We sell kitchenware to home cooks, and our range has no machine for fresh pasta.
We want a hand-cranked pasta machine that rolls dough into sheets and cuts the sheets into noodles.

1. Volume is 100,000 a year. Works cost, packed, should be 16 euro at most.
2. It rolls sheets at least 130 mm wide, from 2.5 mm thick down to 0.6 mm, in six or more settings that hold by themselves. Thickness across the sheet is even to 0.1 mm.
3. It cuts two noodles: one 1.5 to 2.5 mm wide, one 5 to 7 mm wide.
4. Stiff dough takes 3 N m to roll and pushes the rollers apart with 400 N. Cutting takes 1.5 N m. The cook's hand should never need more than 35 N.
5. It stands on kitchen tables and worktops 15 to 45 mm thick. It must not slide or tip in use, and needs no holes in the table. A heavy-handed cook must not be able to damage it.
6. With loose parts taken off, it fits a cupboard shelf 240 mm wide and 240 mm deep, with 155 mm of height.
7. The complete product, with every loose part, weighs 3 kg at most.
8. Sheets and noodles come away without being picked off. The cook must be able to roll a sheet several times before cutting it.
9. It is brushed clean, never washed. The part that cuts comes off and goes back without tools.
10. Whatever touches dough is free of lead and meets EU Regulation 1935/2004 on food contact.
11. We are a pressed-metal works. Our presses draw and trim sheet, but can't curl over the rim of a drawn part. Assembly is by hand.

## Design

**Handle, table and shelf**

1. **The handle swings below the table top.** At 3 N m, 35 N needs a throw of at least 86 mm, before friction. With 99 mm, the dry bearings would bring the hand to 38 N. I take 130 mm: 3 / 0.13 = 23 N, and 29 N with those bearings. The grip then reaches 143 mm below the roller axis, which stands 86 mm above the table. Clearing the table would raise the axis by 57 mm and the 139 mm top to 196 mm, over the shelf's 155 mm. A 72 mm throw would clear it, but needs 42 N. So the machine stands at the table's edge. The crank pulls out for storage, because with it the width is 355 mm.

2. **A clamp holds it, not its weight.** A 30 N push down on the grip acts 115 mm outside the feet: 3.5 N m. At 88 mm from the middle to the feet's edge, only a 4 kg machine would balance that. A loose clamp hooks into a port in the right side plate, 13 mm inside that edge, so 300 N adds 3.9 N m. Its M8 wing screw suits tops of 13 to 53 mm. Hard hand-tightening, 1.5 N m, gives about 1200 N at a torque factor of 0.16.

3. **A channel under each leg takes that force to the feet.** The feet stand 52 mm each side of the leg's middle. A flat strip 23 x 1.5 mm has a section modulus of 8.6 mm³. Flanges 6.5 mm deep overall raise it to 31 mm³, and also house the rubber feet.

**An even, adjustable gap**

4. **The smooth rollers are aluminium tubes.** They are 25 mm in diameter and 147.4 mm long, with a 19.4 mm bore. Under 400 N spread along it, a tube bends by about 0.02 mm. Steel tubes would bend by 0.007 mm, but add 0.28 kg and take the product past 3 kg. Solid aluminium rollers would add about 0.2 kg to the pair. Pressed plugs carry the journals. Their fit swells the tube ends by up to 0.045 mm, so across a 130 mm sheet bending and swelling use up to 0.08 mm of the 0.1 mm allowed.

5. **One eccentric shaft moves both ends of the rear roller.** Separate screws at each end would be simple parts, but one end left a setting behind tapers the sheet by 0.3 to 0.5 mm. The shaft's body is 1.45 mm off its pivots and swings 60 degrees each way. The gap is 0.2 to 2.7 mm at rest. Dough takes up 0.25 mm of bearing play and a little in the knob, so it rolls at about 0.5 to 3 mm.

6. **A sprung knob locks seven settings.** Dough turns the shaft back with at most 400 N x 1.45 mm = 0.58 N m. A pin 15.5 mm off the axis holds that with 37 N. Pulling the knob 2.5 mm against 10 to 15 N frees it.

7. **Coarse gears drive the second roller.** Their centres move from 25.2 to 28 mm. Standard module 1.5 gears with 16 teeth, the most that fit at 25.2 mm, would part at 27. Ten teeth of module 2.7, with 15.8 mm tip radius, still overlap by 3.6 mm. The price is uneven speed within each tooth.

8. **Bearings follow the cost aim.** The front roller and four cutters would need ten ball bearings. Six acetal mouldings do the work. Dough's 200 N and 53 N from the overhung crank, on a 13.8 x 4 mm bearing, make 4.6 MPa at the crank's end. Tooth forces bring the geared end to an estimated 5.4 MPa.

**Sheets that come off, and noodles**

9. **Scrapers.** A 0.25 mm stainless spring strip presses on the underside of each smooth roller. Its folded web and flange keep the blade straight.

10. **The cutters sit in a separate head behind the sheeter.** Below it, they would cut every sheet, including those due for another pass. The head slides on two sloping rails. Its overhang tilts it onto small pips that catch it; lifting its back frees it. The crank fits all three sockets.

11. **Two pairs of grooved rollers cut at 6 and 2 mm pitch.** They are 17.5 mm in diameter and overlap by 1 mm. Flanks stand 0.2 mm apart and a pair can shift by 0.1 mm, so they never touch. They are unhardened C45, enough for dough and cheaper. Stainless combs lift the strands from the grooves.

**A light frame from pressed sheet**

12. **Side plates are 1 mm steel with a drawn rim,** about 0.08 kg each; flat 3 mm plates would weigh 0.2 kg. M6 tie rods through spacer tubes set them 150 mm apart. Since the presses can't curl a drawn rim, each rail is a separate 1.5 mm piece welded on.

**Making 100,000 a year**

- Base, plates, covers and knob cap: blanked, drawn, trimmed and chromed; all but the cap are pierced. One thickness and open shapes.
- Guards, scrapers, combs, bridge and foot plates: progressive dies. One bend radius per piece.
- Rails: formed on a multi-slide.
- Roller tubes: aluminium 6082-T6, bored at the ends, ground and anodised; press seats are plugged.
- Journals, hubs, eccentric shaft and cutters: turned, slit or milled, and nickelled; press seats are masked.
- Gears and end bush: pressed and sintered. Straight walls.
- Knob: die-cast zinc. Grip, its cap, bushes and end washers: moulded. Knob and grip need draft and even walls.
- Tie rods: wire with rolled threads. Spacers: sawn tube. Index pin: cold-headed. Knob spring: coiled. Crank and clamp frame: bent C45 rod.
- Feet: compression-moulded rubber.

**Bought:** screws, nuts, clinch nuts, standoffs, knob washer, drive pin, retaining clips, wing screw and its pad.

**Assembly**

1. Weld the rails to the side plates and plate them; press in clinch nuts, standoffs and bushes.
2. Press the plugs into the roller tubes, put the end washers on the rear roller, and rivet the index pin into the bridge.
3. Put the rollers into the left plate; add gears, eccentric shaft, bridge, tie rods and spacers.
4. Seat guards and scrapers, then lower the right plate over their pointed tabs. Set the rollers parallel on a feeler gauge and tighten the nuts.
5. Screw on base and foot plates, push in the feet, and fit the covers, then the knob.
6. Build the cutter head likewise and slide it on. Fit the grip to the crank.
7. Turn the wing screw into the clamp frame and snap on its pad.

**Check against the brief**

1. Cost: not costed, so the 16 euro isn't shown. Parts, assembly and packing must be priced before release. Acetal bushes, unhardened cutters, sintered gears and one gear hub for both rollers serve it.
2. Width: met; the rollers are 147 mm long and the cutters work over 144 mm. Gap: about 0.5 to 3 mm under load, in seven settings. That meets the 2.5 mm asked; at the thin end it leaves 0.1 mm below the 0.6 mm asked, less the flex of rollers, shaft and bridge, so 0.6 mm isn't shown yet. An idle feeler gauge reads up to 0.3 mm less. Evenness isn't shown either: bending and swelling leave 0.02 mm for shaft, bridge and parallel setting. That flex must be worked out before release. Sheet thickness after spring-back, and evenness: then to be tested.
3. Noodles: met, nominally 2 and 6 mm.
4. Hand force: met for cutting, 12 N. Rolling: 29 N so far, not yet shown to stay within 35 N. To the dough's 3 N m the dry bearings add 0.2 x (253 + 298) N x 6.9 mm = 0.76 N m: 3.76 / 0.13 = 29 N. At 35 N the crank gives 4.55 N m, which leaves 0.8 N m for the greased bearings, gears and scrapers. Their friction must be worked out, then tested. The rear roller's speed varies within a tooth by an estimated 5% at the thinnest setting and 17% at the widest; its effect on dough is to be tested.
5. Table thickness: met, 13 to 53 mm, with no holes. Tipping: met with 300 N on the clamp; 35 N on the grip tips with 4.0 N m, and clamp and weight hold about 6 N m. Sliding: to be tested. At 1200 N, base, side plate and foot plate yield locally. I estimate under 0.1 mm of lasting set; a first article must be clamped to confirm it. Lasting set is damage: **missed**. A small round knob must replace the wings, sized by test so that no hand can make these pieces yield, yet a weak one reaches the 0.4 N m that 300 N takes.
6. Shelf: met, 209 x 216 x 139 mm.
7. Mass: met by calculation, 2.92 kg with the clamp and about 2.7 kg without. With steel roller tubes it would be 3.20 kg; anodised aluminium saves 2 x 27 cm³ x 5.15 g/cm³ = 0.28 kg. 2.92 kg is so close to 3 kg that a first article must be weighed. Wear of the tubes under the scrapers: to be tested.
8. Repeated rolling: met by the separate head. Clean release: to be tested.
9. Head off without tools: met. Its catch force, and brushing dough out of combs and scrapers: to be tested.
10. Lead: met for every piece that touches dough. The eccentric shaft runs in grease inside the roller, behind acetal washers. It is C45 too, not leaded free-cutting steel. The bronze end bush runs in the same grease, so its grade, not set yet, must be free of lead. Food-contact compliance, including grease creeping past the washers: to be tested.
11. Works: met; no drawn rim is curled.

Two more trade-offs: the plugs carry the drive by their press fit, so the tube seats need grade H6 and the plugs u5. That is at least 0.028 mm tight, of which about 0.012 mm is lost as the seats press smooth and the aluminium grows at 40 °C. The rest holds about 8 N m at a friction of 0.1, against 4.55 N m from 35 N on the crank. With the rollers jammed, about 62 N on the grip would slip it, and a heavy-handed cook can push harder: **missed**. The plugs need a positive lock, such as a knurl, which isn't in the model yet. The knob cap has no notch to prise it off.

The model that follows still has the wing screw and smooth plugs. It can't be released until both are changed.

design.py (build123d, millimetres) builds the pieces and their assembly, and ends with product, the parts list, where each made piece names the folder of its shop programs. Its other words: bodies: what moves as one, the first standing still; joins: how the copies of a body hold; joints: a tree, each at 0 in the pose drawn; lifted: off the floor for this move; stops: copies that meet at the end of a range; couples: gears, screws, belts and cables; followers: pushed along until they touch; springs: their two ends; order: each copy with the way it comes from, and how far; show: about six seconds of the product at work; comes_out: pulls right out; beside: lies by the product; pushed: stays until it is moved on; bends: pressed aside as the other moves; edge: stands at a table's edge; yearly: how many are made in a year; spec: the ratings, loads, sizes and flows of such a product; tolerances: datums, sizes and fits that matter, by piece. Part 1 of 2:

FILE: design.py
"""Hand-cranked pasta machine, 150 mm class, with a slide-on cutter head."""
from math import acos, asin, atan2, cos, degrees, radians, sin, tan

from build123d import *


# Frame
SPAN = 150
HALF = SPAN / 2
SIDES = (1, -1)  # right, left
PLATE_T, RIM, RIM_R = 1, 5, 2.5
COVER_T, COVER_OUT, COVER_R, COVER_PLAY = 0.5, 15.5, 2.5, 0.15
COVER_DEPTH = COVER_OUT - RIM_R - 0.1
LEG_OUT, RAMP_Z, RAMP_SLOPE, RAMP_R = 13, 57, 30, 6  # the side covers are shallower on the legs
STANDOFF_L, STANDOFF_D, COVER_HOLE = 13, 4.2, 3.4  # self-clinching standoff and screw M3
DIMPLE_D, DIMPLE_SLOPE = 8, 30  # sinks the cover screw
ROD_D, ROD_L, ROD_THREAD_L, ROD_WIRE, ROD_HOLE = 6, 170, 15, 5.4, 6.2  # M6 tie rods, their nuts set to 4 N m
SPACER_D, SPACER_WALL = 8, 0.8
LEAD = 0.4  # chamfer on ends that are pressed or pushed in
RUN, BUSH_RUN = 0.15, 0.2  # play of journals: greased on metal, dry in acetal

# Base
BASE_L, BASE_W, BASE_CORNER, BASE_T, BASE_R = 192, 134, 13, 1, 1.8
LIP_Z, LEDGE_Z, BASE_Z, LEDGE_W, STEP_SLOPE = 4.5, 7.5, 10, 2.8, 65
DECK_L, DECK_W, DECK_H, DECK_CORNER, DECK_SLOPE, DECK_R = 148, 67, 4.5, 9, 45, 3
UNDER_Z = BASE_Z - BASE_T
SCREW_X, SCREW_Y, SCREW_HOLE, CLINCH_HOLE = 81.7, 18, 4.5, 5.4  # M4 base screws
FOOT_X, FOOT_Y, FOOT_L, FOOT_W, FOOT_R = 78.5, 52, 20, 18, 6
FOOT_STUD_D, FOOT_SINK, FOOT_CORE_D, FOOT_CORE_H = 6, 0.9, 8, 3  # the stud snaps into a countersunk hole of the foot plate
FOOT_PLATE_T, FOOT_PLATE_L, FOOT_PLATE_H = 1.5, 118, 6.5
FOOT_PLATE_LINE = [(s * (FOOT_L + FOOT_PLATE_T) / 2, down * (FOOT_PLATE_T / 2 - FOOT_PLATE_H)) for s, down in ((-1, 1), (-1, 0), (1, 0), (1, 1))]
FOOT_H = UNDER_Z - FOOT_PLATE_T

# Side plates: corners are (y, z, radius)
LEG_Y, TOP_Y, NOSE_Y, WAIST_Z, CHIN_Z, TOP_Z, SLOPE = 31, 34, 55, 56, 73, 116.5, 45
BROW_Z = TOP_Z - (NOSE_Y - TOP_Y) * tan(radians(SLOPE))
REAR = [(LEG_Y, BASE_Z, 5), (LEG_Y, WAIST_Z, 10), (NOSE_Y, CHIN_Z, 6), (NOSE_Y, BROW_Z, 6), (TOP_Y, TOP_Z, 6)]
SIDE_OUTLINE = REAR + [(-y, z, r) for y, z, r in reversed(REAR)]
SOLE_W, SOLE_OUT = 50, 12.5  # flange that takes the base screws
NOTCH_W, NOTCH_OUT = 48, 11  # in the side covers, for the clinch nuts
SIDE_SCREW = (-4, 68)  # off centre, so that a swapped cover misses its screw
PORT, PORT_D, PORT_ROOM = (0, 26), 14, 3  # the table clamp bears in the plate, clear of the cover

# Rails: RAIL has y down the rear slope and z square to it
RAIL = Location((0, TOP_Y, TOP_Z), (-SLOPE, 0, 0))
RAIL_T, RAIL_FROM, RAIL_OUT, RAIL_PLAY = 1.5, 1, 8.5, 0.5
RAIL_L, RAIL_LIP = 34, 5.4  # long, and bearing near the tongue's root, for the overhung head
RAIL_GAP = PLATE_T + 2 * RAIL_PLAY
EAR_L, EAR_OUT, SEAT_FROM, SEAT_TO, RAIL_ROOM = 2.5, 11, 3, 27, 2.6
RAMP_L, RAMP_W = 4.5, 5.5  # hooks over the plate's corner: it places the rail for welding and leads the tongue in
PIP_X, PIP_IN, PIP_D, PIP_H, PIP_HOLE = 5.7, 3, 1.5, 0.45, 2.8  # the catch of the cutter head

# Sheeter: the gap is 0.2 to 2.7 at rest, and 0.5 to 3 once the dough takes up the play of bearings and knob
ROLLER_D, ROLLER_Z = 25, 86
ROLLER_BORE, MID_GAP = 19.4, 1.45
ROLLER_Y = (ROLLER_D + MID_GAP) / 2
END_PLAY, FLANGE_T = 0.3, 1
ROLLER_END = HALF - FLANGE_T - END_PLAY
PLUG_D, PLUG_L, PRESS = 21, 15, 0.045
BIG_D, SMALL_D, BUSH_L, BUSH_PRESS = 14, 8, 3, 0.08  # acetal bushes
BIG_SEAT, SMALL_SEAT, PEG_SEAT, PEG_AT, END_WASHER_D = 16.5, 10.5, 2.5, 11.5, 22
FLOAT = 0.05  # of a cutter each way, between its shoulder and its gear
GEAR_FROM, GEAR_W, GEAR_PLAY = HALF + BUSH_L + FLOAT, 8, 0.08  # the gears slip on over two flats
# Steep flanks, relieved below the base circle, keep these in mesh at centres of 25.2 to 28
ROLLER_GEAR = dict(module=2.7, teeth=10, angle=26, relief=7, tip=15.8, root=9, thick=3.4, bore=13, flats=11.5)
SOCKET_END, SOCKET_D, SOCKET_L, SLOT_W, SLOT_L, SOCKET_HOLE = 90, 8.2, 18, 3.2, 9, 15
ECCENTRIC, SHAFT_D, PIVOT_D, FLATS = 1.45, 9, 6, 4.5
DRIVE, PIVOT, IDLER = (-ROLLER_Y, ROLLER_Z), (ROLLER_Y, ROLLER_Z), (ROLLER_Y, ROLLER_Z + ECCENTRIC)
TIES = [(-43, ROLLER_Z), (43, ROLLER_Z)]
HUB_HOLE = 18  # lets the gear hub swing
BRIDGE_T, BRIDGE_W, BRIDGE_RISE, BRIDGE_HOLE = 2, 18, 10.5, 6.6
BRIDGE_LINE = [(-50.5, 0), (-33.5, 0), (-33.5, BRIDGE_RISE), (33.5, BRIDGE_RISE), (33.5, 0), (50.5, 0)]
BRIDGE_IN = HALF + PLATE_T + BRIDGE_RISE

# Knob: z runs outward from its inner face
KNOB_X, KNOB_L, KNOB_D, NECK_D, NECK_L, FLARE_L = 91.2, 18.5, 46, 41.5, 5.5, 7.5
KNOB_WALL, KNOB_FLOOR, KNOB_HUB_D, DRAFT = 2, 4, 8.8, 1.5
SETTINGS, STEP, INDEX_R, INDEX_D, INDEX_HOLE, GROOVE_H, PULL = 7, 20, 15.5, 4, 4.3, 2, 2.5
SWING = (SETTINGS - 1) * STEP / 2
INDEX = (PIVOT[0] - INDEX_R, PIVOT[1])
COLLAR_D, COLLAR_L, STAKE_D = 6.5, 2, 5.6  # index pin
STAKE_H = (STAKE_D - INDEX_D) / 2
TICK_W, TICK_L = 0.8, 5
WASHER_Z, WASHER_D, WASHER_T, STUD_D, STUD_L = 13.5, 12, 1, 4, 7
SPRING_D, SPRING_WIRE, SPRING_COILS, SPRING_FREE = 12, 1, 3.5, 15
SPRING_L = WASHER_Z - KNOB_FLOOR
CAP_D, CAP_DOME, CAP_R = 43, 3.2, 2
CAP_SEAT, CAP_PRESS = 4, 0.1

# Guards: the centre line (y, z), and the end tabs as (facet, share of its length)
GUARD_T, GUARD_R, GUARD_L = 0.5, 1.5, SPAN - 0.3
TAB_W, TAB_PLAY, TAB_TAPER = 4, 0.2, 0.9
GUARD_END, TAB_END = HALF + 3.5, HALF + 2.2  # the guards find their slots before scrapers and combs do
FRONT_GUARD = [(-17, 100), (-34, 110), (-52, 95.5), (-52, 74), (-33, 68)], [(0, 0.4), (3, 0.75)]
REAR_GUARD = [(33, 68), (52, 74), (52, 95.5), (33.5, 115.5), (19, 102)], [(0, 0.25), (3, 0.7)]
NEAR_GUARD = [(65, 123.5), (54, 130.5), (35, 126), (35, 120.5), (55, 106.5)], [(0, 0.4), (3, 0.82)]
MIDDLE_GUARD = [(107.5, 130), (104, 134.5), (81, 133.5), (76, 122.5)], [(1, 0.3), (2, 0.55)]
FAR_GUARD = [(132, 108), (146, 112), (146, 125.5), (132, 136), (117, 131)], [(0, 0.3), (3, 0.7)]

# Scrapers: about the axis of their roller. Web and flange are a stiff beam up behind the guard; only the blade flexes
SCRAPER_T, SCRAPER_R, BLADE_L, BLADE_SLOPE, WEB_L, WEB_SLOPE, SCRAPER_FLANGE = 0.25, 1.5, 17, 30, 10, 68, 11
SCRAPER_SET = 0.7  # the free edge stands this far into the roller, so that it presses
EDGE = Vector(0, SCRAPER_SET - ROLLER_D / 2) + Vector(0, -SCRAPER_T / 2).rotate(Axis.Z, -BLADE_SLOPE)
HEEL = EDGE + Vector(BLADE_L, 0).rotate(Axis.Z, -BLADE_SLOPE)
KNEE = HEEL + Vector(WEB_L, 0).rotate(Axis.Z, WEB_SLOPE)
SCRAPER = [(EDGE.X, EDGE.Y), (HEEL.X, HEEL.Y), (KNEE.X, KNEE.Y), (KNEE.X + SCRAPER_FLANGE, KNEE.Y)], [(1, 0.45), (2, 0.7)]

# Cutter head
HEAD_TOP, HEAD_BROW, HEAD_BACK = 139, 130.5, 149
HEAD_NOSE, HEAD_HEEL = -4, 38.5  # ends of the slanted edge, along the rail
HEEL_NOTCH_AT, HEEL_NOTCH = (61.5, 92), 7  # in the rim behind the tongue, to pass the rail's lip
HEAD_REAR = [(136, 100, 6), (HEAD_BACK, 109, 6), (HEAD_BACK, 126, 6)]
HEAD_ROOF = [(133, HEAD_TOP, 6), (72, HEAD_TOP, 12)]
HEAD_TIES, HEAD_SCREW = [(47, 121), (138, 120)], (88, 125)
CUTTER_D, CUTTER_ROOT, CUT_WIDTH, SHEAR_PLAY, WIDE, NARROW = 17.5, 11.5, 144, 0.1, 6, 2
CUTTER_GEAR = dict(module=1.5, teeth=11, angle=20, relief=0, tip=9.75, root=6.4, thick=2.2, bore=7, flats=5.5)
CUTTER_SHOULDER = HALF - FLANGE_T - FLOAT
SEAT_END, STUB_D, STUB_END, CLIP_D = GEAR_FROM + GEAR_W - 0.2, 5, GEAR_FROM + GEAR_W + 2.5, 11.5  # a clip holds the gear on its shoulder
CUTTER_PITCH = CUTTER_GEAR["module"] * CUTTER_GEAR["teeth"]
NIPS = {WIDE: (73, 112), NARROW: (112, 120)}
DRIVERS = [(y - CUTTER_PITCH / 2, z) for y, z in NIPS.values()]
MATES = [(y + CUTTER_PITCH / 2, z) for y, z in NIPS.values()]
COMB_T, COMB_Y, COMB_DROP, COMB_H, COMB_FLANGE, COMB_TAB = 0.8, 4.45, 4.3, 10.2, 8.2, 3.5
TOOTH_L, TOOTH_PLAY, TOOTH_LAND = 5, 0.4, 0.1
COMB = [(0, 0), (COMB_H, 0), (COMB_H, COMB_FLANGE)], [(0, 0.69), (1, 0.73)]  # from the tips of the teeth down, then outward

# Bushes: each has two bosses (y, bore, seat, flange), so that it can't turn; a cutter pair shares one at each end
ROLLER_BUSH = [(0, BIG_D, BIG_SEAT + BUSH_PRESS, END_WASHER_D), (-PEG_AT, 0, PEG_SEAT - 0.2, 5)]
LEFT_BUSH = [(y, SMALL_D, SMALL_SEAT + BUSH_PRESS, 12.5) for y in (0, CUTTER_PITCH)]
RIGHT_BUSH = [(0, BIG_D, BIG_SEAT + BUSH_PRESS, 19), LEFT_BUSH[1]]

# Crank and grip: x runs outward from the crank's tip
CRANK_D, CRANK_X, THROW, CRANK_SLANT, CRANK_R, CRANK_POSE = 8, 73, 130, 74.5, 14, 57
KNEE_X, GRIP_X = 42, 91
ELBOW_X = KNEE_X + THROW / tan(radians(CRANK_SLANT))
LUG_D, LUG_L, LUG_HOLE = 3, 12, 2.98  # the two drive lugs are a cross pin
LUG_X = SOCKET_END - SLOT_L + LUG_D / 2 - CRANK_X
GRIP_L, GRIP_NOSE_D, GRIP_D, GRIP_END_D, CONE_L, FACET_L, FACETS, FACET_AF = 78, 17.5, 23.6, 21.5, 25, 42, 8, 24
GRIP_WALL, GRIP_BORE, SLEEVE_L, GRIP_PLAY = 2, 8.3, 12, 0.4
GRIP_CAP_D, GRIP_CAP_L, GRIP_CAP_BOSS = 19, 3, 9
RETAINER_D, RETAINER_T = 15, 0.3
CRANK_L = GRIP_X + GRIP_L - GRIP_WALL - GRIP_PLAY

# Table clamp, a loose accessory for tops of 13 to 53: its short arm goes into the port; it lies behind the machine
CLAMP_D, CLAMP_R, CLAMP_H, CLAMP_ARM, CLAMP_JAW, CLAMP_REACH, CLAMP_AT = 12, 20, 92, 40, 45, 35, (70, 150)
WING_THREAD, WING_PITCH, WING_L, WING_SPAN, WING_H, TIP_D = 8, 1.25, 50, 39, 20, 6
PAD_D, PAD_H, PAD_Z = 24, 8, 52
CLAMP_TRAVEL = PAD_Z - CLAMP_D
CLAMP = Location((*CLAMP_AT, CLAMP_D / 2), (degrees(asin((PAD_D - CLAMP_D) / 2 / CLAMP_REACH)), 0, 0))
WING = CLAMP * Pos(-CLAMP_H - (CLAMP_D + CLAMP_TRAVEL) / 2, CLAMP_REACH) * Rot(Y=90)

UP = (Align.CENTER, Align.CENTER, Align.MIN)
DOWN = (Align.CENTER, Align.CENTER, Align.MAX)


# ---- Shared features

def on_rail(along, above):
    """The (y, z) of a point beside the side plate's rear slope."""
    point = (RAIL * Pos(0, along, above)).position
    return point.Y, point.Z


def head_outline(set_back=0):
    """Corners of the cutter head; set_back lifts the edge that lies on the rail."""
    above = RAIL_T + RAIL_PLAY + set_back
    nose = on_rail(HEAD_NOSE - set_back * tan(radians(SLOPE)), above)
    return [(*nose, 4), (*on_rail(HEAD_HEEL, above), 6), *HEAD_REAR, *HEAD_ROOF, (nose[0], HEAD_BROW, 5)]


def outline(corners, inset=0):
    with BuildSketch() as sketch:
        with BuildLine():
            FilletPolyline([c[:2] for c in corners], radius=[c[2] for c in corners], close=True)
        make_face()
        if inset:
            offset(amount=-inset)
    return sketch.sketch


def plate_form(corners, inset, depth):
    """What a rimmed plate encloses, inset from its outer skin; its floor is at x = 0."""
    with BuildPart() as form:
        with BuildSketch(Plane.YZ.offset(inset)):
            add(outline(corners, inset))
        extrude(amount=depth - inset, dir=(1, 0, 0))
        fillet(form.edges().group_by(Axis.X)[0], RIM_R - inset)
    return form.part


def cover_form(corners, screw, inset, depth):
    """What a cover encloses, inset from its outer skin; x = 0 is the plate's inner face."""
    face, leg, floor = COVER_OUT - inset, LEG_OUT - inset, STANDOFF_L + COVER_T - inset
    knee = RAMP_Z + inset * tan(radians(RAMP_SLOPE / 2))
    bottom = DIMPLE_D / 2 + inset * tan(radians(DIMPLE_SLOPE / 2))
    with BuildPart() as form:
        with BuildSketch(Plane.YZ.offset(COVER_OUT - depth)):
            add(outline(corners, PLATE_T + COVER_PLAY + inset))
        extrude(amount=2 * depth, dir=(1, 0, 0))
        with BuildSketch(Plane.XZ) as ramp:
            Polygon((leg, 0), (SPAN, 0), (SPAN, SPAN), (face, SPAN), (face, knee), (leg, knee - (face - leg) / tan(radians(RAMP_SLOPE))), align=None)
            low, high = ramp.vertices().sort_by(Axis.Y)[2:4]
            fillet(low, RAMP_R + inset)
            fillet(high, RAMP_R - inset)
        extrude(amount=SPAN, both=True, mode=Mode.SUBTRACT)
        walls = form.faces().filter_by(lambda f: abs(f.normal_at().X) < 0.01)
        fillet([e for e in walls.edges() if e.bounding_box().min.X > RIM], COVER_R - inset)
        with Locations(Plane.YZ.offset(floor) * Pos(screw)):
            Cone(bottom, bottom + (face - floor) / tan(radians(DIMPLE_SLOPE)), face - floor, align=UP, mode=Mode.SUBTRACT)
        root, brim = form.edges(Select.LAST).filter_by(lambda e: e.is_closed).sort_by(Axis.X)
        fillet(root, COVER_R - COVER_T + inset)
        fillet(brim, COVER_R - inset)
    return form.part


def handed(part, side):
    return part if side > 0 else part.mirror(Plane.YZ)


def folded(line, thickness, radius):
    """The section of a strip that is folded along a centre line."""
    with BuildSketch() as section:
        with BuildLine():
            FilletPolyline(line, radius=radius + thickness / 2)
        trace(line_width=thickness)
    return section.sketch


def tab_places(line, tabs):
    places = []
    for facet, share in tabs:
        start, end = Vector(line[facet]), Vector(line[facet + 1])
        run = end - start
        places.append(Pos(start + run * share) * Rot(Z=degrees(atan2(run.Y, run.X))))
    return places


def guard_slots(*guards):
    """Slots are as wide as the plate is thick, and offset so that a guard's tabs bear on their outer sides."""
    return [place * Pos(0, (PLATE_T - GUARD_T) / 2 - 0.05) for guard in guards for place in tab_places(*guard)]


def off_flats(across, start, end):
    """What is milled off a shaft along z to leave two flats that face along y."""
    with BuildPart() as waste:
        with Locations([(0, s * (across + BIG_D) / 2, (start + end) / 2) for s in SIDES]):
            Box(BIG_D, BIG_D, abs(end - start))
    return waste.part


def turned(*steps):
    """A stepped round piece along z from (diameter, from, to) steps."""
    with BuildPart() as piece:
        for d, start, end in steps:
            with Locations((0, 0, start)):
                Cylinder(d / 2, end - start, align=UP)
    return piece.part


def socket(depth):
    """The room for the crank's tip and lugs in a journal that ends at z = SOCKET_END."""
    with BuildPart() as room:
        with Locations((0, 0, SOCKET_END)):
            Cylinder(SOCKET_D / 2, depth, align=DOWN)
            Box(2 * BIG_D, SLOT_W, SLOT_L, align=DOWN)
        with Locations((0, 0, SOCKET_END - depth)):
            Cone(0, SOCKET_D / 2, SOCKET_D / 2 / tan(radians(70)), align=DOWN)
    return room.part


# ---- Openings: (place, diameter) for holes, (place, length) for slots

def side_holes(side):
    holes = [(DRIVE, BIG_SEAT), ((DRIVE[0] - PEG_AT, ROLLER_Z), PEG_SEAT), (SIDE_SCREW, STANDOFF_D), *[(tie, ROD_HOLE) for tie in TIES]]
    return holes + ([(PIVOT, PIVOT_D), (PORT, PORT_D)] if side > 0 else [(IDLER, HUB_HOLE)])


def side_slots():
    """The scrapers' slots are offset so that the tabs already bear where the roller presses them."""
    room = (PLATE_T - SCRAPER_T) / 2 - 0.02
    scrapers = []
    for s, (y0, z0) in zip(SIDES, (IDLER, DRIVE)):
        tabs = tab_places([(y0 + s * y, z0 + z) for y, z in SCRAPER[0]], SCRAPER[1])
        scrapers += [tab * Pos(TAB_PLAY / 2 - 0.02, s * way * room) for tab, way in zip(tabs, (1, -1))]
    return [(p, TAB_W + TAB_PLAY) for p in guard_slots(FRONT_GUARD, REAR_GUARD) + scrapers]


def side_cover_holes(side):
    return [(SIDE_SCREW, COVER_HOLE)] + ([(DRIVE, SOCKET_HOLE), (PORT, PORT_D + PORT_ROOM)] if side > 0 else [(PIVOT, PIVOT_D + 1.5), (INDEX, COLLAR_D + 1.5)])


def side_cover_slots(side):
    """The mark that the knob's ticks are read against."""
    return [] if side > 0 else [(Pos(PIVOT[0], PIVOT[1] + KNOB_D / 2 + 1) * Rot(Z=90), 4)]


def end_holes(side):
    return [(HEAD_SCREW, STANDOFF_D), *[(tie, ROD_HOLE) for tie in HEAD_TIES], *[(at, SMALL_SEAT) for at in MATES],
            *[(at, BIG_SEAT if side > 0 else SMALL_SEAT) for at in DRIVERS]]


def end_slots():
    combs = [tab for y, z in NIPS.values() for s in SIDES
             for tab in tab_places([(y + s * (COMB_Y + out), z - COMB_DROP - down) for down, out in COMB[0]], COMB[1])]
    return [(p, TAB_W + TAB_PLAY) for p in guard_slots(NEAR_GUARD, MIDDLE_GUARD, FAR_GUARD)] + [(p, COMB_TAB + TAB_PLAY) for p in combs]


def pip_places():
    """The (y, z) of the holes in a tongue: the lip's pip takes the upper one, the sole's the lower."""
    return [on_rail(RAIL_FROM + along, RAIL_T + RAIL_GAP / 2) for along in (PIP_IN, RAIL_L - PIP_IN)]


def end_cover_holes(side):
    return [(HEAD_SCREW, COVER_HOLE)] + [(at, SOCKET_HOLE) for at in DRIVERS if side > 0]


def openings(holes, slots=()):
    with BuildPart() as punches:
        with BuildSketch(Plane.YZ):
            for at, d in holes:
                with Locations(at):
                    Circle(d / 2)
            for place, length in slots:
                with Locations(place):
                    Rectangle(length, PLATE_T)
        extrude(amount=COVER_OUT)
    return punches.part

# ---- Base

def base_form(inset, lip=LIP_Z):
    """What the base covers, inset from its upper skin."""
    with BuildPart() as form:
        with BuildSketch(Plane.XY.offset(lip)):
            RectangleRounded(BASE_L - 2 * inset, BASE_W - 2 * inset, BASE_CORNER - inset)
        extrude(amount=LEDGE_Z - inset - lip)
        fillet(form.edges().group_by(Axis.Z)[-1], BASE_R - inset)
        step = (BASE_L - 2 * LEDGE_W, BASE_W - 2 * LEDGE_W, BASE_CORNER - LEDGE_W, LEDGE_Z, BASE_Z - LEDGE_Z, STEP_SLOPE, BASE_R)
        deck = (DECK_L, DECK_W, DECK_CORNER, BASE_Z, DECK_H, DECK_SLOPE, DECK_R)
        for length, width, corner, z, height, slope, radius in (step, deck):
            less = inset * tan(radians(slope / 2))
            with BuildSketch(Plane.XY.offset(z - inset)):
                RectangleRounded(length - 2 * less, width - 2 * less, corner - less)
            extrude(amount=height, taper=90 - slope)
            ledge = form.faces().filter_by(Plane.XY).sort_by(Axis.Z)[-2]
            fillet(ledge.inner_wires()[0].edges(), radius - BASE_T + inset)
            fillet(form.edges().group_by(Axis.Z)[-1], radius - inset)
    return form.part


def make_base():
    with BuildPart() as base:
        add(base_form(0))
        add(base_form(BASE_T), mode=Mode.SUBTRACT)
        with GridLocations(2 * SCREW_X, 2 * SCREW_Y, 2, 2):
            Hole(SCREW_HOLE / 2)
    return base.part


def make_foot_plate():
    """A channel along x that carries the table clamp's force from the leg to the feet, which sit between its flanges."""
    with BuildPart() as plate:
        with BuildSketch(Plane.YZ):
            add(folded(FOOT_PLATE_LINE, FOOT_PLATE_T, FOOT_PLATE_T))
        extrude(amount=FOOT_PLATE_L / 2, both=True)
        with Locations([(s * SCREW_Y, SCREW_X - FOOT_X) for s in SIDES]):
            Hole(SCREW_HOLE / 2)
        with Locations([(s * FOOT_Y, 0, FOOT_PLATE_T / 2) for s in SIDES]):
            CounterSinkHole(FOOT_STUD_D / 2, FOOT_STUD_D / 2 + FOOT_SINK, FOOT_PLATE_T, 90)
    return plate.part

def make_foot():
    stud, barb = FOOT_STUD_D / 2, FOOT_SINK / 2
    with BuildPart() as foot:
        with BuildSketch():
            RectangleRounded(FOOT_L, FOOT_W, FOOT_R)
        extrude(amount=FOOT_H)
        fillet(foot.edges().group_by(Axis.Z)[0], 1)
        fillet(foot.edges().group_by(Axis.Z)[-1], FOOT_PLATE_T)
        with BuildSketch(Plane.XZ):
            Polygon((0, FOOT_H), (stud, FOOT_H), (stud, UNDER_Z - FOOT_SINK), (stud + barb, UNDER_Z - barb), (stud, UNDER_Z), (0, UNDER_Z), align=None)
        revolve(axis=Axis.Z)
        Cylinder(FOOT_CORE_D / 2, FOOT_CORE_H, align=UP, mode=Mode.SUBTRACT)  # cored out
    return foot.part


# ---- Plates and covers

def rimmed_plate(corners, lugs, punches):
    """A drawn plate whose rim is trimmed to RIM, but for lugs that run between two points (y, z) and reach further."""
    with BuildPart() as trim:
        Box(RIM, 4 * SPAN, 4 * SPAN, align=(Align.MIN, Align.CENTER, Align.CENTER))
        for (y0, z0), (y1, z1), reach in lugs:
            with Locations((0, y0, (z0 + z1) / 2)):
                Box(reach, y1 - y0, z0 - z1 + 4 * PLATE_T, align=(Align.MIN, Align.MIN, Align.CENTER))
    with BuildPart() as plate:
        add(plate_form(corners, 0, SOLE_OUT))
        add(plate_form(corners, PLATE_T, SOLE_OUT), mode=Mode.SUBTRACT)
        add(trim.part, mode=Mode.INTERSECT)
        add(punches, mode=Mode.SUBTRACT)
    return plate.part


def make_side_plate(side):
    lugs = [((-SOLE_W / 2, BASE_Z), (SOLE_W / 2, BASE_Z), SOLE_OUT), (on_rail(SEAT_FROM, 0), on_rail(SEAT_TO, 0), RAIL_OUT)]
    with BuildPart() as plate:
        add(rimmed_plate(SIDE_OUTLINE, lugs, openings(side_holes(side), side_slots())))
        with Locations([(SCREW_X - HALF, s * SCREW_Y, BASE_Z) for s in SIDES]):
            Hole(CLINCH_HOLE / 2, 2 * PLATE_T)
    return handed(plate.part, side)


def make_end_plate(side):
    """The rim on the slanted edge is the tongue that runs in the rail, with an ear that stops it."""
    top, stop, end = (on_rail(RAIL_FROM + along, RAIL_T + RAIL_PLAY) for along in (-EAR_L, 0, RAIL_L))
    lugs = [(top, end, RAIL_OUT), (top, stop, EAR_OUT)]
    with BuildPart() as plate:
        add(rimmed_plate(head_outline(), lugs, openings(end_holes(side), end_slots())))
        with Locations((RIM_R, *HEEL_NOTCH_AT)):
            Box(EAR_OUT, HEEL_NOTCH, HEEL_NOTCH, align=(Align.MIN, Align.MIN, Align.CENTER), mode=Mode.SUBTRACT)
        with Locations([Location((PIP_X, *at), (-SLOPE, 0, 0)) for at in pip_places()]):
            Cylinder(PIP_HOLE / 2, RAIL_GAP, mode=Mode.SUBTRACT)
    return handed(plate.part, side)


def drawn_cover(corners, screw, punches):
    with BuildPart() as cover:
        add(cover_form(corners, screw, 0, COVER_DEPTH))
        add(cover_form(corners, screw, COVER_T, COVER_DEPTH), mode=Mode.SUBTRACT)
        add(punches, mode=Mode.SUBTRACT)
    return cover.part


def make_side_cover(side):
    with BuildPart() as cover:
        add(drawn_cover(SIDE_OUTLINE, SIDE_SCREW, openings(side_cover_holes(side), side_cover_slots(side))))
        with Locations((0, 0, BASE_Z)):
            Box(2 * NOTCH_OUT, NOTCH_W, 6 * PLATE_T, mode=Mode.SUBTRACT)
    return handed(cover.part, side)


def make_end_cover(side):
    return handed(drawn_cover(head_outline(RAIL_ROOM), HEAD_SCREW, openings(end_cover_holes(side))), side)


def make_rail(side):
    """The head's overhang cocks its tongue onto a pip at each end; lifting the back of the head frees it."""
    bend = (RAIL_GAP + RAIL_T) / 2
    corner = Vector(-RAIL_L / 2 - RAIL_FROM - RAIL_T / 2 * tan(radians(SLOPE / 2)), RAIL_T / 2)
    foot = corner - Vector(RAMP_L, 0).rotate(Axis.Z, SLOPE)
    with BuildPart() as rail:
        with BuildSketch(Plane.XZ):
            with BuildLine():
                sole = Line((RIM_R, RAIL_T / 2), (RAIL_OUT, RAIL_T / 2))
                curl = JernArc(sole @ 1, sole % 1, bend, 180)
                PolarLine(curl @ 1, RAIL_LIP, 180)
            trace(line_width=RAIL_T)
        extrude(amount=RAIL_L / 2, both=True)
        with BuildSketch(Plane.YZ.offset(RIM_R)):
            add(folded([(0, RAIL_T / 2), corner, foot], RAIL_T, RAIL_T))
        extrude(amount=RAMP_W, dir=(1, 0, 0))
        for pip in (Pos(PIP_X, RAIL_L / 2 - PIP_IN, RAIL_T), Pos(PIP_X, PIP_IN - RAIL_L / 2, RAIL_T + RAIL_GAP) * Rot(X=180)):
            for z, mode in ((0, Mode.ADD), (-RAIL_T, Mode.SUBTRACT)):
                with Locations(pip * Pos(Z=z)):
                    Cone(PIP_D / 2 + PIP_H, PIP_D / 2, PIP_H, align=UP, mode=mode)
    return handed(rail.part, side)


def make_tie_rod():
    end = ROD_L / 2
    return turned((ROD_WIRE, -end, end), (ROD_D, -end, ROD_THREAD_L - end), (ROD_D, end - ROD_THREAD_L, end))


def make_spacer():
    with BuildPart() as spacer:
        Cylinder(SPACER_D / 2, SPAN)
        Hole(SPACER_D / 2 - SPACER_WALL)
    return spacer.part


def make_guard(guard, thickness=GUARD_T, radius=GUARD_R, tab=TAB_W, end=GUARD_END):
    """A folded strip with pointed tabs at both ends."""
    with BuildPart() as strip:
        with BuildSketch(Plane.YZ):
            add(folded(guard[0], thickness, radius))
        extrude(amount=GUARD_L / 2, both=True)
        with BuildSketch(*[Plane(Plane.YZ * place * Rot(X=90)) for place in tab_places(*guard)]) as tabs:
            Rectangle(tab, 2 * end)
            chamfer(tabs.vertices(), TAB_TAPER)
        extrude(amount=thickness / 2, both=True)
    return strip.part


def make_scraper():
    return make_guard(SCRAPER, SCRAPER_T, SCRAPER_R, end=TAB_END)


# ---- Sheeter: round pieces lie along z, measured from the middle of the machine

def make_roller_tube():
    with BuildPart() as tube:
        Cylinder(ROLLER_D / 2, 2 * ROLLER_END)
        with Locations(Pos(Z=ROLLER_END), Pos(Z=-ROLLER_END) * Rot(X=180)):
            CounterBoreHole(ROLLER_BORE / 2, PLUG_D / 2, PLUG_L, ROLLER_END)
        chamfer(tube.edges().group_by(Axis.Z)[0] + tube.edges().group_by(Axis.Z)[-1], 0.3)
    return tube.part


def plug(*steps):
    """A plug that is pressed into a roller tube, with its journal and further steps outside it."""
    with BuildPart() as piece:
        add(turned((PLUG_D + PRESS, ROLLER_END - PLUG_L, ROLLER_END), *steps))
        chamfer(piece.edges().group_by(Axis.Z)[0] + piece.edges().group_by(Axis.Z)[-1], LEAD)
    return piece.part


def make_socket_journal():
    with BuildPart() as journal:
        add(plug((BIG_D - BUSH_RUN, ROLLER_END, SOCKET_END)))
        add(socket(SOCKET_L), mode=Mode.SUBTRACT)
    return journal.part


def make_gear_hub():
    """The same in both rollers; the adjustable one runs on its bore."""
    with BuildPart() as hub:
        add(plug((BIG_D - BUSH_RUN, ROLLER_END, GEAR_FROM), (ROLLER_GEAR["bore"] - GEAR_PLAY, GEAR_FROM, GEAR_FROM + GEAR_W)))
        add(off_flats(ROLLER_GEAR["flats"] - GEAR_PLAY, GEAR_FROM, GEAR_FROM + GEAR_W), mode=Mode.SUBTRACT)
        Hole(SHAFT_D / 2, SPAN)
    return hub.part


def make_end_bush(stock=0):
    """Its spigot centres an end washer."""
    spigot = (BIG_D - BUSH_RUN) / 2
    with BuildPart() as bush:
        add(turned((PLUG_D + PRESS + stock, ROLLER_END - PLUG_L, ROLLER_END)))
        with Locations((0, 0, ROLLER_END)):
            Cone(spigot, spigot - 0.1, FLANGE_T - 0.2, align=UP)
        Hole(SHAFT_D / 2, SPAN)
    return bush.part


def make_end_washer():
    """Takes the adjustable roller's thrust, and shuts its greased bearing off from the dough."""
    return ring(END_WASHER_D, BIG_D, FLANGE_T)


def make_eccentric_shaft():
    """On the axis of its pivots, with the knob's end toward +z and the eccentric body toward +x."""
    stud = KNOB_X + WASHER_Z
    with BuildPart() as shaft:
        add(turned((PIVOT_D - RUN, -GEAR_FROM, stud), (STUD_D, stud, stud + STUD_L)))
        chamfer(shaft.edges().group_by(Axis.Z)[0] + shaft.edges().group_by(Axis.Z)[-1], 0.5)
        with Locations((ECCENTRIC, 0, END_PLAY - HALF)):
            Cylinder((SHAFT_D - RUN) / 2, HALF + BRIDGE_IN - 2 * END_PLAY, align=UP)
        add(off_flats(FLATS - RUN, KNOB_X, stud), mode=Mode.SUBTRACT)
    return shaft.part


def make_gear(module, teeth, angle, relief, tip, root, thick, bore, flats):
    """Involute flanks that lean in by relief below the base circle; tip and root are radii, thick is the tooth at the pitch circle."""
    pitch = module * teeth / 2
    base = pitch * cos(radians(angle))
    involute = lambda r: tan(acos(base / r)) - acos(base / r)
    half = thick / 2 / pitch + involute(pitch)
    radii = [base + (tip - base) * (k / 4) ** 2 for k in range(5)]
    with BuildSketch() as tooth:
        with BuildLine():
            flank = Spline([Vector(r, 0).rotate(Axis.Z, degrees(half - involute(r))) for r in radii])
            waist = PolarLine(flank @ 0, base - root + 1, 180 + degrees(half) + relief)
            Line((0, 0), waist @ 1)
            Line(flank @ 1, ((flank @ 1).X, 0))
            mirror(about=Plane.XZ)
        make_face()
    with BuildPart() as gear:
        with BuildSketch() as wheel:
            Circle(root)
            with PolarLocations(0, teeth, start_angle=90):
                add(tooth.sketch)
            fillet(wheel.vertices().filter_by(lambda v: abs(Vector(v).length - root) < 0.001), 0.3 * module)
        extrude(amount=GEAR_W)
        with BuildSketch():
            Circle(bore / 2)
            Rectangle(bore, flats, mode=Mode.INTERSECT)
        extrude(amount=GEAR_W, mode=Mode.SUBTRACT)
    return gear.part


def make_bush(bosses):
    """Pressed into a plate, and trapped by its flange between that and the rollers' ends."""
    y, _, _, width = bosses[1]
    with BuildPart() as bush:
        with BuildSketch():
            Circle(bosses[0][3] / 2)
            with Locations((0, y / 2)):
                SlotCenterToCenter(abs(y), width, rotation=90)
        extrude(amount=-FLANGE_T)
        for y, _, seat, _ in bosses:
            with Locations((0, y)):
                Cylinder(seat / 2, BUSH_L, align=UP)
        chamfer(bush.edges().group_by(Axis.Z)[-1], 0.3)
        for y, bore, _, _ in bosses:
            if bore:
                with Locations((0, y)):
                    Hole(bore / 2)
    return bush.part


def make_bridge():
    """Floats on the tie rods until their nuts are tight: so the rollers are set parallel, on a feeler gauge. It keeps the gears on their hubs."""
    with BuildPart() as bridge:
        with BuildSketch(Plane.YZ):
            add(folded(BRIDGE_LINE, BRIDGE_T, BRIDGE_T))
        extrude(amount=BRIDGE_W / 2, both=True)
        for y, d in bridge_holes():
            with Locations((0, y)):
                Hole(d / 2)
        with Locations(Pos(0, INDEX[0], BRIDGE_RISE - BRIDGE_T / 2) * Rot(X=180)):
            CounterSinkHole(INDEX_D / 2, STAKE_D / 2, BRIDGE_T, 90)
    return bridge.part


def bridge_holes():
    return [(PIVOT[0], PIVOT_D), *[(y, BRIDGE_HOLE) for y, _ in TIES]]


def make_index_pin(staked=True):
    """z = 0 is the bridge's inner face; the tail is riveted flush there, clear of the gears."""
    tip = KNOB_X + KNOB_FLOOR - BRIDGE_IN
    spread = STAKE_D / INDEX_D
    tail = 0 if staked else STAKE_H * (spread ** 2 + spread - 2) / 3
    with BuildPart() as pin:
        add(turned((INDEX_D, -tail, tip), (COLLAR_D, BRIDGE_T, BRIDGE_T + COLLAR_L)))
        chamfer(pin.edges().group_by(Axis.Z)[-1], 0.3)
        if staked:
            Cone(STAKE_D / 2, INDEX_D / 2, STAKE_H, align=UP)
    return pin.part


# ---- Knob

def knob_form(inset):
    """The knob's flared outline, or with an inset the room inside it."""
    lean = tan(radians(DRAFT))
    floor = KNOB_FLOOR if inset else 0
    neck, mouth = NECK_D / 2 - inset, KNOB_D / 2 - inset
    with BuildPart() as form:
        with BuildSketch(Plane.XZ):
            with BuildLine():
                waist = Line((neck + floor * lean, floor), (neck + NECK_L * lean, NECK_L))
                brim = Line((mouth - (KNOB_L - NECK_L - FLARE_L) * lean, NECK_L + FLARE_L), (mouth, KNOB_L))
                Spline(waist @ 1, brim @ 0, tangents=(waist % 1, brim % 0))
                Polyline(brim @ 1, (0, KNOB_L), (0, floor), waist @ 0)
            make_face()
        revolve(axis=Axis.Z)
        fillet(form.edges().group_by(Axis.Z)[0], 0.8)
    return form.part


def make_knob(bored=True):
    """The index pin rides in an arc groove, whose ends stop the knob, and drops into a hole at each setting."""
    hub = SPRING_L - PULL
    with BuildPart() as knob:
        add(knob_form(0))
        add(knob_form(KNOB_WALL), mode=Mode.SUBTRACT)
        if bored:
            with Locations((0, 0, KNOB_L)):
                Hole(CAP_D / 2, CAP_SEAT)
            chamfer(knob.edges().group_by(Axis.Z)[-1].sort_by(SortBy.RADIUS)[0], LEAD)
        with Locations((0, 0, KNOB_FLOOR)):
            Cone(KNOB_HUB_D / 2 + hub * tan(radians(DRAFT)), KNOB_HUB_D / 2, hub, align=UP)
        fillet(knob.edges(Select.LAST).filter_by(GeomType.CIRCLE).sort_by(Axis.Z)[0], 0.3)
        with BuildSketch():
            Circle(PIVOT_D / 2)
            Rectangle(PIVOT_D, FLATS, mode=Mode.INTERSECT)
        extrude(amount=KNOB_L, taper=-0.6, mode=Mode.SUBTRACT)
        with PolarLocations(INDEX_R, SETTINGS, -90 - SWING, 2 * SWING, endpoint=True):
            Cone(INDEX_HOLE / 2 + KNOB_FLOOR * tan(radians(DRAFT)), INDEX_HOLE / 2, KNOB_FLOOR, align=UP, mode=Mode.SUBTRACT)
        with BuildSketch():
            SlotArc(CenterArc((0, 0), INDEX_R, -90 - SWING, 2 * SWING, mode=Mode.PRIVATE), INDEX_HOLE + 0.3)
        extrude(amount=GROOVE_H, mode=Mode.SUBTRACT)
        with PolarLocations(NECK_D / 2 + 0.1, SETTINGS, -SWING, 2 * SWING, endpoint=True):
            Cone(TICK_W * 0.7, TICK_W / 2, TICK_L, align=UP, mode=Mode.SUBTRACT)
    return knob.part


def cap_form(inset, skirt=CAP_SEAT):
    """What the knob's cap encloses; z = 0 is the knob's mouth."""
    r = (CAP_D + CAP_PRESS) / 2
    sphere = (r ** 2 + (CAP_DOME - 1) ** 2) / (2 * (CAP_DOME - 1))
    with BuildPart() as form:
        with Locations((0, 0, CAP_DOME - sphere)):
            Sphere(sphere - inset)
        with Locations((0, 0, -skirt)):
            Cylinder(r - inset, skirt + KNOB_L, align=UP, mode=Mode.INTERSECT)
        fillet(form.edges().filter_by(lambda e: e.is_closed).sort_by(Axis.Z)[-1], CAP_R - inset)
    return form.part


def make_knob_cap():
    with BuildPart() as cap:
        add(cap_form(0))
        add(cap_form(COVER_T), mode=Mode.SUBTRACT)
    return cap.part


def ring(outer, bore, height):
    with BuildPart() as piece:
        Cylinder(outer / 2, height, align=UP)
        Hole(bore / 2)
    return piece.part


def make_knob_spring():
    return ring(SPRING_D, SPRING_D - 2 * SPRING_WIRE, SPRING_L)


# ---- Cutters

def groove_places(band, driver):
    """The middles of a cutter's grooves; its mate has ridges there."""
    first = (band - CUT_WIDTH) / 2
    return [(first + 2 * band * k) * (1 if driver else -1) for k in range(CUT_WIDTH // band // 2)]


def make_cutter(band, driver):
    """Square-edged ridges shear against the mate's. The gear's seat is toward -z, a driver's socket toward +z."""
    right = (BIG_D - BUSH_RUN, ROLLER_END, SOCKET_END) if driver else (SMALL_D - BUSH_RUN, ROLLER_END, GEAR_FROM)
    grooves = groove_places(band, driver)
    with BuildPart() as cutter:
        add(turned((STUB_D, -STUB_END, -SEAT_END), (CUTTER_GEAR["bore"] - GEAR_PLAY, -SEAT_END, -GEAR_FROM),
                   (SMALL_D - BUSH_RUN, -GEAR_FROM, -CUTTER_SHOULDER), (CUTTER_D, -CUTTER_SHOULDER, ROLLER_END), right))
        chamfer(cutter.edges().group_by(Axis.Z)[0] + cutter.edges().group_by(Axis.Z)[-1], LEAD)
        with BuildSketch(Plane.XZ):
            with Locations([(CUTTER_ROOT / 2, z) for z in grooves]):
                Rectangle(CUTTER_D, band + 2 * SHEAR_PLAY, align=(Align.MIN, Align.CENTER))
            with Locations((CUTTER_ROOT / 2, -CUTTER_SHOULDER if driver else ROLLER_END - band)):
                Rectangle(CUTTER_D, band, align=Align.MIN)  # the first groove runs out at the end
        revolve(axis=Axis.Z, mode=Mode.SUBTRACT)
        add(off_flats(CUTTER_GEAR["flats"] - GEAR_PLAY, -SEAT_END, -GEAR_FROM), mode=Mode.SUBTRACT)
        if driver:
            add(socket(SOCKET_L), mode=Mode.SUBTRACT)
    return cutter.part


def comb_gaps(band):
    """The (from, to) along x of what is notched out between a comb's teeth, and beyond the last ones."""
    sides = [x + s * (band - TOOTH_PLAY) / 2 for x in groove_places(band, False) for s in SIDES]
    edges = sorted([-TAB_END, *sides, TAB_END])
    return list(zip(edges[::2], edges[1::2]))

def make_comb(band):
    """A folded angle. The tips of its teeth, at y = 0, are bevelled to lie along the floors of the grooves."""
    with BuildPart() as comb:
        add(make_guard(COMB, COMB_T, COMB_T, COMB_TAB, TAB_END))
        chamfer(comb.edges().group_by(Axis.Y)[0].sort_by(Axis.Z)[-1], COMB_T - TOOTH_LAND)
        with BuildSketch():
            for start, end in comb_gaps(band):
                with Locations((start, 0)):
                    Rectangle(end - start, TOOTH_L, align=Align.MIN)
        extrude(amount=COMB_T, both=True, mode=Mode.SUBTRACT)
    return comb.part


# ---- Crank

def make_crank():
    with BuildPart() as crank:
        with BuildLine(Plane.XZ):
            FilletPolyline((0, 0), (KNEE_X, 0), (ELBOW_X, -THROW), (CRANK_L, -THROW), radius=CRANK_R)
        with BuildSketch(Plane.YZ):
            Circle(CRANK_D / 2)
        sweep()
        ends = crank.faces().filter_by(Plane.YZ)
        chamfer(ends.edges(), 0.5)
        with Locations((LUG_X, 0)):
            Hole(LUG_HOLE / 2, CRANK_D)
    return crank.part

def make_grip():
    lean = tan(radians(0.5))
    sleeve, seat = GRIP_BORE / 2 + 1.4, GRIP_CAP_D / 2
    with BuildPart() as grip:
        with BuildSketch(Plane.XZ):
            Polygon((0, 0), (GRIP_NOSE_D / 2, 0), (GRIP_D / 2, CONE_L), (GRIP_D / 2 + FACET_L * lean, CONE_L + FACET_L),
                    (GRIP_END_D / 2, GRIP_L), (0, GRIP_L), align=None)
        revolve(axis=Axis.Z)
        fillet(grip.edges().group_by(Axis.Z)[0] + grip.edges().group_by(Axis.Z)[-1], 0.8)
        with BuildSketch(Plane.XY.offset(CONE_L + FACET_L)) as facets:
            RegularPolygon(FACET_AF / 2 + FACET_L * lean, FACETS, major_radius=False, rotation=180 / FACETS)
            fillet(facets.vertices(), 2)
        extrude(amount=-FACET_L, taper=0.5)
        with BuildSketch(Plane.XZ) as hollow:  # the hollow, with the sleeve that runs on the crank
            Polygon((0, 0), (GRIP_BORE / 2, 0), (GRIP_BORE / 2 + SLEEVE_L * lean, SLEEVE_L), (sleeve, SLEEVE_L), (sleeve + 0.2, 3),
                    (GRIP_NOSE_D / 2 - 1.6, 3), (seat - 1.2, SLEEVE_L + 4), (seat - 0.5, GRIP_L - GRIP_CAP_L),
                    (seat, GRIP_L - GRIP_CAP_L), (seat, GRIP_L), (0, GRIP_L), align=None)
            fillet(hollow.vertices().group_by(Axis.Y)[1], 0.5)
        revolve(axis=Axis.Z, mode=Mode.SUBTRACT)
    return grip.part


def make_grip_cap():
    """Closes the grip and carries the crank's end; z = 0 is its outer face."""
    outer, bore = GRIP_CAP_D / 2, GRIP_BORE / 2
    with BuildPart() as cap:
        with BuildSketch(Plane.XZ) as section:
            Polygon((0, 0), (outer, 0), (outer, GRIP_CAP_L), (outer - 1.5, GRIP_CAP_L), (outer - 1.6, GRIP_WALL),
                    (bore + 1.7, GRIP_WALL), (bore + 1.5, GRIP_CAP_BOSS), (bore + 0.1, GRIP_CAP_BOSS), (bore, GRIP_WALL), (0, GRIP_WALL), align=None)
            fillet(section.vertices().group_by(Axis.Y)[1].sort_by(Axis.X)[1:], 0.5)
        revolve(axis=Axis.Z)
    return cap.part


# ---- Table clamp

def make_clamp_frame():
    """Its back lies along x; the jaw at -x is tapped for the wing screw."""
    with BuildPart() as frame:
        with BuildLine():
            FilletPolyline((0, CLAMP_ARM), (0, 0), (-CLAMP_H, 0), (-CLAMP_H, CLAMP_JAW), radius=CLAMP_R)
        with BuildSketch(Plane.XZ.offset(-CLAMP_ARM)):
            Circle(CLAMP_D / 2)
        sweep()
        chamfer(frame.faces().filter_by(Plane.XZ).edges(), 0.5)
        with Locations(Pos(-CLAMP_H, CLAMP_REACH) * Rot(Y=90)):
            Cylinder(WING_THREAD / 2, 2 * CLAMP_D, mode=Mode.SUBTRACT)
    return frame.part


# ---- Bought parts

def make_wing_screw():
    """z = 0 is the face of its hub."""
    with BuildPart() as screw:
        add(turned((2 * WING_THREAD, -WING_H / 2, 0), (WING_THREAD, 0, WING_L), (TIP_D - 2, WING_L, PAD_Z + TIP_D / 2)))
        with Locations((0, 0, PAD_Z + TIP_D / 2)):
            Sphere(TIP_D / 2)
        with BuildSketch(Plane.YZ) as wings:
            Polygon((-WING_THREAD + 1, -1), (-WING_SPAN / 2, -WING_H / 2), (-WING_SPAN / 2, -WING_H), (WING_SPAN / 2, -WING_H),
                    (WING_SPAN / 2, -WING_H / 2), (WING_THREAD - 1, -1), align=None)
            fillet(wings.vertices().sort_by(Axis.Y)[:4], WING_H / 4)
        extrude(amount=2, both=True)
    return screw.part


def make_clamp_pad():
    with BuildPart() as pad:
        Cone(TIP_D, PAD_D / 2, PAD_H / 2, align=UP)
        with Locations((0, 0, PAD_H / 2)):
            Cylinder(PAD_D / 2, PAD_H / 2, align=UP)
        with Locations((0, 0, TIP_D / 2)):
            Sphere(TIP_D / 2, mode=Mode.SUBTRACT)
        Cylinder(TIP_D / 2 - 0.3, TIP_D / 2, align=UP, mode=Mode.SUBTRACT)
    return pad.part


def make_screw(d, length, head_d, head_h):
    """Pan head with a cross recess, ISO 7045."""
    with BuildPart() as screw:
        add(turned((d, -length, 0), (head_d, 0, head_h)))
        fillet(screw.edges().group_by(Axis.Z)[-1], head_h / 2)
        with Locations((0, 0, head_h)):
            Box(d, d / 5, head_h / 2, align=DOWN, mode=Mode.SUBTRACT)
            Box(d / 5, d, head_h / 2, align=DOWN, mode=Mode.SUBTRACT)
    return screw.part


def make_nut(d, flats, height):
    with BuildPart() as nut:
        with BuildSketch():
            RegularPolygon(flats / 2, 6, major_radius=False)
            Circle(d / 2, mode=Mode.SUBTRACT)
        extrude(amount=height)
    return nut.part


def make_clinch_nut():
    with BuildPart() as nut:
        add(turned((CLINCH_HOLE, -0.9, 0), (7.9, 0, 2)))
        Hole(2)
    return nut.part


def outward(side, x, at):
    """The place at x from the middle on that side and at (y, z), with z pointing outward."""
    return Location((side * x, *at), (0, side * 90, 0))


if __name__ == "__main__":
    tube, rod, spacer, scraper, hub = make_roller_tube(), make_tie_rod(), make_spacer(), make_scraper(), make_gear_hub()
    big_bush, left_bush, right_bush, end_washer = make_bush(ROLLER_BUSH), make_bush(LEFT_BUSH), make_bush(RIGHT_BUSH), make_end_washer()
    roller_gear, cutter_gear = make_gear(**ROLLER_GEAR), make_gear(**CUTTER_GEAR)
    foot, foot_plate, combs = make_foot(), make_foot_plate(), {band: make_comb(band) for band in NIPS}
    nut, clinch_nut, standoff = make_nut(6, 10, 5.2), make_clinch_nut(), ring(STANDOFF_D, 3, STANDOFF_L)
    base_screw, cover_screw = make_screw(4, 6, 8, 3.1), make_screw(3, 6, 5.6, 2.4)
    clip = ring(CLIP_D, STUB_D, RETAINER_T)
    lean = degrees(atan2(ECCENTRIC, 2 * ROLLER_Y))
    meshed = [outward(-1, 0, at) * Rot(Z=k * 180 / ROLLER_GEAR["teeth"] - lean) for k, at in enumerate((DRIVE, IDLER))]
    screws = [(s * SCREW_X, f * SCREW_Y) for s in SIDES for f in SIDES]
    pose = Rot(X=-CRANK_POSE)
    crank = Pos(CRANK_X, *DRIVE) * pose
    grip = crank * Pos(GRIP_X, 0, -THROW) * Rot(Y=90)
    knob = outward(-1, KNOB_X, PIVOT)
    comb_places = {band: [Pos(0, y - s * COMB_Y, z - COMB_DROP) * Rot(Z=90 + 90 * s) * Rot(X=-90) for s in SIDES] for band, (y, z) in NIPS.items()}
    assembly = Compound(children=[
        Location() * make_base(),  # Base-1
        *[Pos(s * FOOT_X, 0, UNDER_Z - FOOT_PLATE_T / 2) * Rot(Z=-90 * s) * foot_plate for s in SIDES],  # Foot plate
        *[Pos(s * FOOT_X, f * FOOT_Y) * foot for s in SIDES for f in SIDES],  # Foot
        *[Pos(x, y, FOOT_H) * Rot(X=180) * base_screw for x, y in screws],  # Base screw
        *[Pos(x, y, BASE_Z + PLATE_T) * clinch_nut for x, y in screws],  # Clinch nut
        Pos(HALF, 0) * make_side_plate(1),  # Right side plate-1
        Pos(-HALF, 0) * make_side_plate(-1),  # Left side plate-1
        Pos(HALF, 0) * make_side_cover(1),  # Right side cover-1
        Pos(-HALF, 0) * make_side_cover(-1),  # Left side cover-1
        RAIL * Pos(HALF, RAIL_FROM + RAIL_L / 2) * make_rail(1),  # Right rail-1
        RAIL * Pos(-HALF, RAIL_FROM + RAIL_L / 2) * make_rail(-1),  # Left rail-1
        *[outward(s, HALF, at) * standoff for at in (SIDE_SCREW, HEAD_SCREW) for s in SIDES],  # Standoff
        *[outward(s, HALF + STANDOFF_L + COVER_T, at) * cover_screw for at in (SIDE_SCREW, HEAD_SCREW) for s in SIDES],  # Cover screw
        *[outward(1, 0, at) * rod for at in TIES + HEAD_TIES],  # Tie rod
        *[outward(1, 0, at) * spacer for at in TIES + HEAD_TIES],  # Spacer tube
        *[outward(1, HALF + PLATE_T, at) * nut for at in TIES + HEAD_TIES],  # Tie nut
        *[outward(-1, HALF + PLATE_T + BRIDGE_T * (at in TIES), at) * nut for at in TIES + HEAD_TIES],  # Tie nut
        Location() * make_guard(FRONT_GUARD),  # Front guard-1
        Location() * make_guard(REAR_GUARD),  # Rear guard-1
        Pos(0, *DRIVE) * Rot(Z=180) * scraper,  # Scraper-1
        Pos(0, *IDLER) * scraper,  # Scraper-2
        *[outward(1, 0, at) * tube for at in (DRIVE, IDLER)],  # Roller tube
        Pos(0, *DRIVE) * pose * Rot(Y=90) * make_socket_journal(),  # Socket journal-1
        *[place * hub for place in meshed],  # Gear hub
        outward(1, 0, IDLER) * make_end_bush(),  # End bush-1
        *[outward(s, ROLLER_END, IDLER) * end_washer for s in SIDES],  # End washer
        *[place * Pos(Z=GEAR_FROM) * roller_gear for place in meshed],  # Roller gear
        *[outward(s, HALF, DRIVE) * big_bush for s in SIDES],  # Large bush
        outward(-1, 0, PIVOT) * make_eccentric_shaft(),  # Eccentric shaft-1
        outward(-1, HALF + PLATE_T + BRIDGE_T / 2, (0, PIVOT[1])) * make_bridge(),  # Bridge-1
        outward(-1, BRIDGE_IN, INDEX) * make_index_pin(),  # Index pin-1
        knob * make_knob(),  # Knob-1
        knob * Pos(Z=KNOB_FLOOR) * make_knob_spring(),  # Knob spring-1
        knob * Pos(Z=WASHER_Z) * ring(WASHER_D, 4.3, WASHER_T),  # Knob washer-1
        knob * Pos(Z=WASHER_Z + WASHER_T) * make_nut(STUD_D, 7, 5),  # Knob nut-1
        knob * Pos(Z=KNOB_L) * make_knob_cap(),  # Knob cap-1
        Pos(HALF, 0) * make_end_plate(1),  # Right end plate-1
        Pos(-HALF, 0) * make_end_plate(-1),  # Left end plate-1
        Pos(HALF, 0) * make_end_cover(1),  # Right end cover-1
        Pos(-HALF, 0) * make_end_cover(-1),  # Left end cover-1
        Location() * make_guard(NEAR_GUARD),  # Near cutter guard-1
        Location() * make_guard(MIDDLE_GUARD),  # Middle cutter guard-1
        Location() * make_guard(FAR_GUARD),  # Far cutter guard-1
        outward(1, 0, DRIVERS[0]) * make_cutter(WIDE, True),  # Wide drive cutter-1
        outward(1, 0, MATES[0]) * make_cutter(WIDE, False),  # Wide mating cutter-1
        outward(1, 0, DRIVERS[1]) * make_cutter(NARROW, True),  # Narrow drive cutter-1
        outward(1, 0, MATES[1]) * make_cutter(NARROW, False),  # Narrow mating cutter-1
        *[outward(-1, GEAR_FROM, at) * cutter_gear for at in DRIVERS + MATES],  # Cutter gear
        *[outward(-1, GEAR_FROM + GEAR_W, at) * clip for at in DRIVERS + MATES],  # Gear clip
        *[outward(1, HALF, at) * right_bush for at in DRIVERS],  # Right twin bush
        *[outward(-1, HALF, at) * left_bush for at in DRIVERS],  # Left twin bush
        *[place * combs[WIDE] for place in comb_places[WIDE]],  # Wide comb
        *[place * combs[NARROW] for place in comb_places[NARROW]],  # Narrow comb
        crank * make_crank(),  # Crank-1
        crank * Pos(LUG_X, 0, -LUG_L / 2) * turned((LUG_D, 0, LUG_L)),  # Drive pin-1
        grip * Rot(Z=CRANK_POSE - 21) * make_grip(),  # Grip-1
        grip * Pos(Z=SLEEVE_L + GRIP_PLAY) * ring(RETAINER_D, CRANK_D, RETAINER_T),  # Grip retainer-1
        grip * Pos(Z=GRIP_L) * Rot(X=180) * make_grip_cap(),  # Grip cap-1
        CLAMP * make_clamp_frame(),  # Clamp frame-1
        WING * make_wing_screw(),  # Clamp screw-1
        WING * Pos(Z=PAD_Z) * make_clamp_pad(),  # Clamp pad-1
    ])
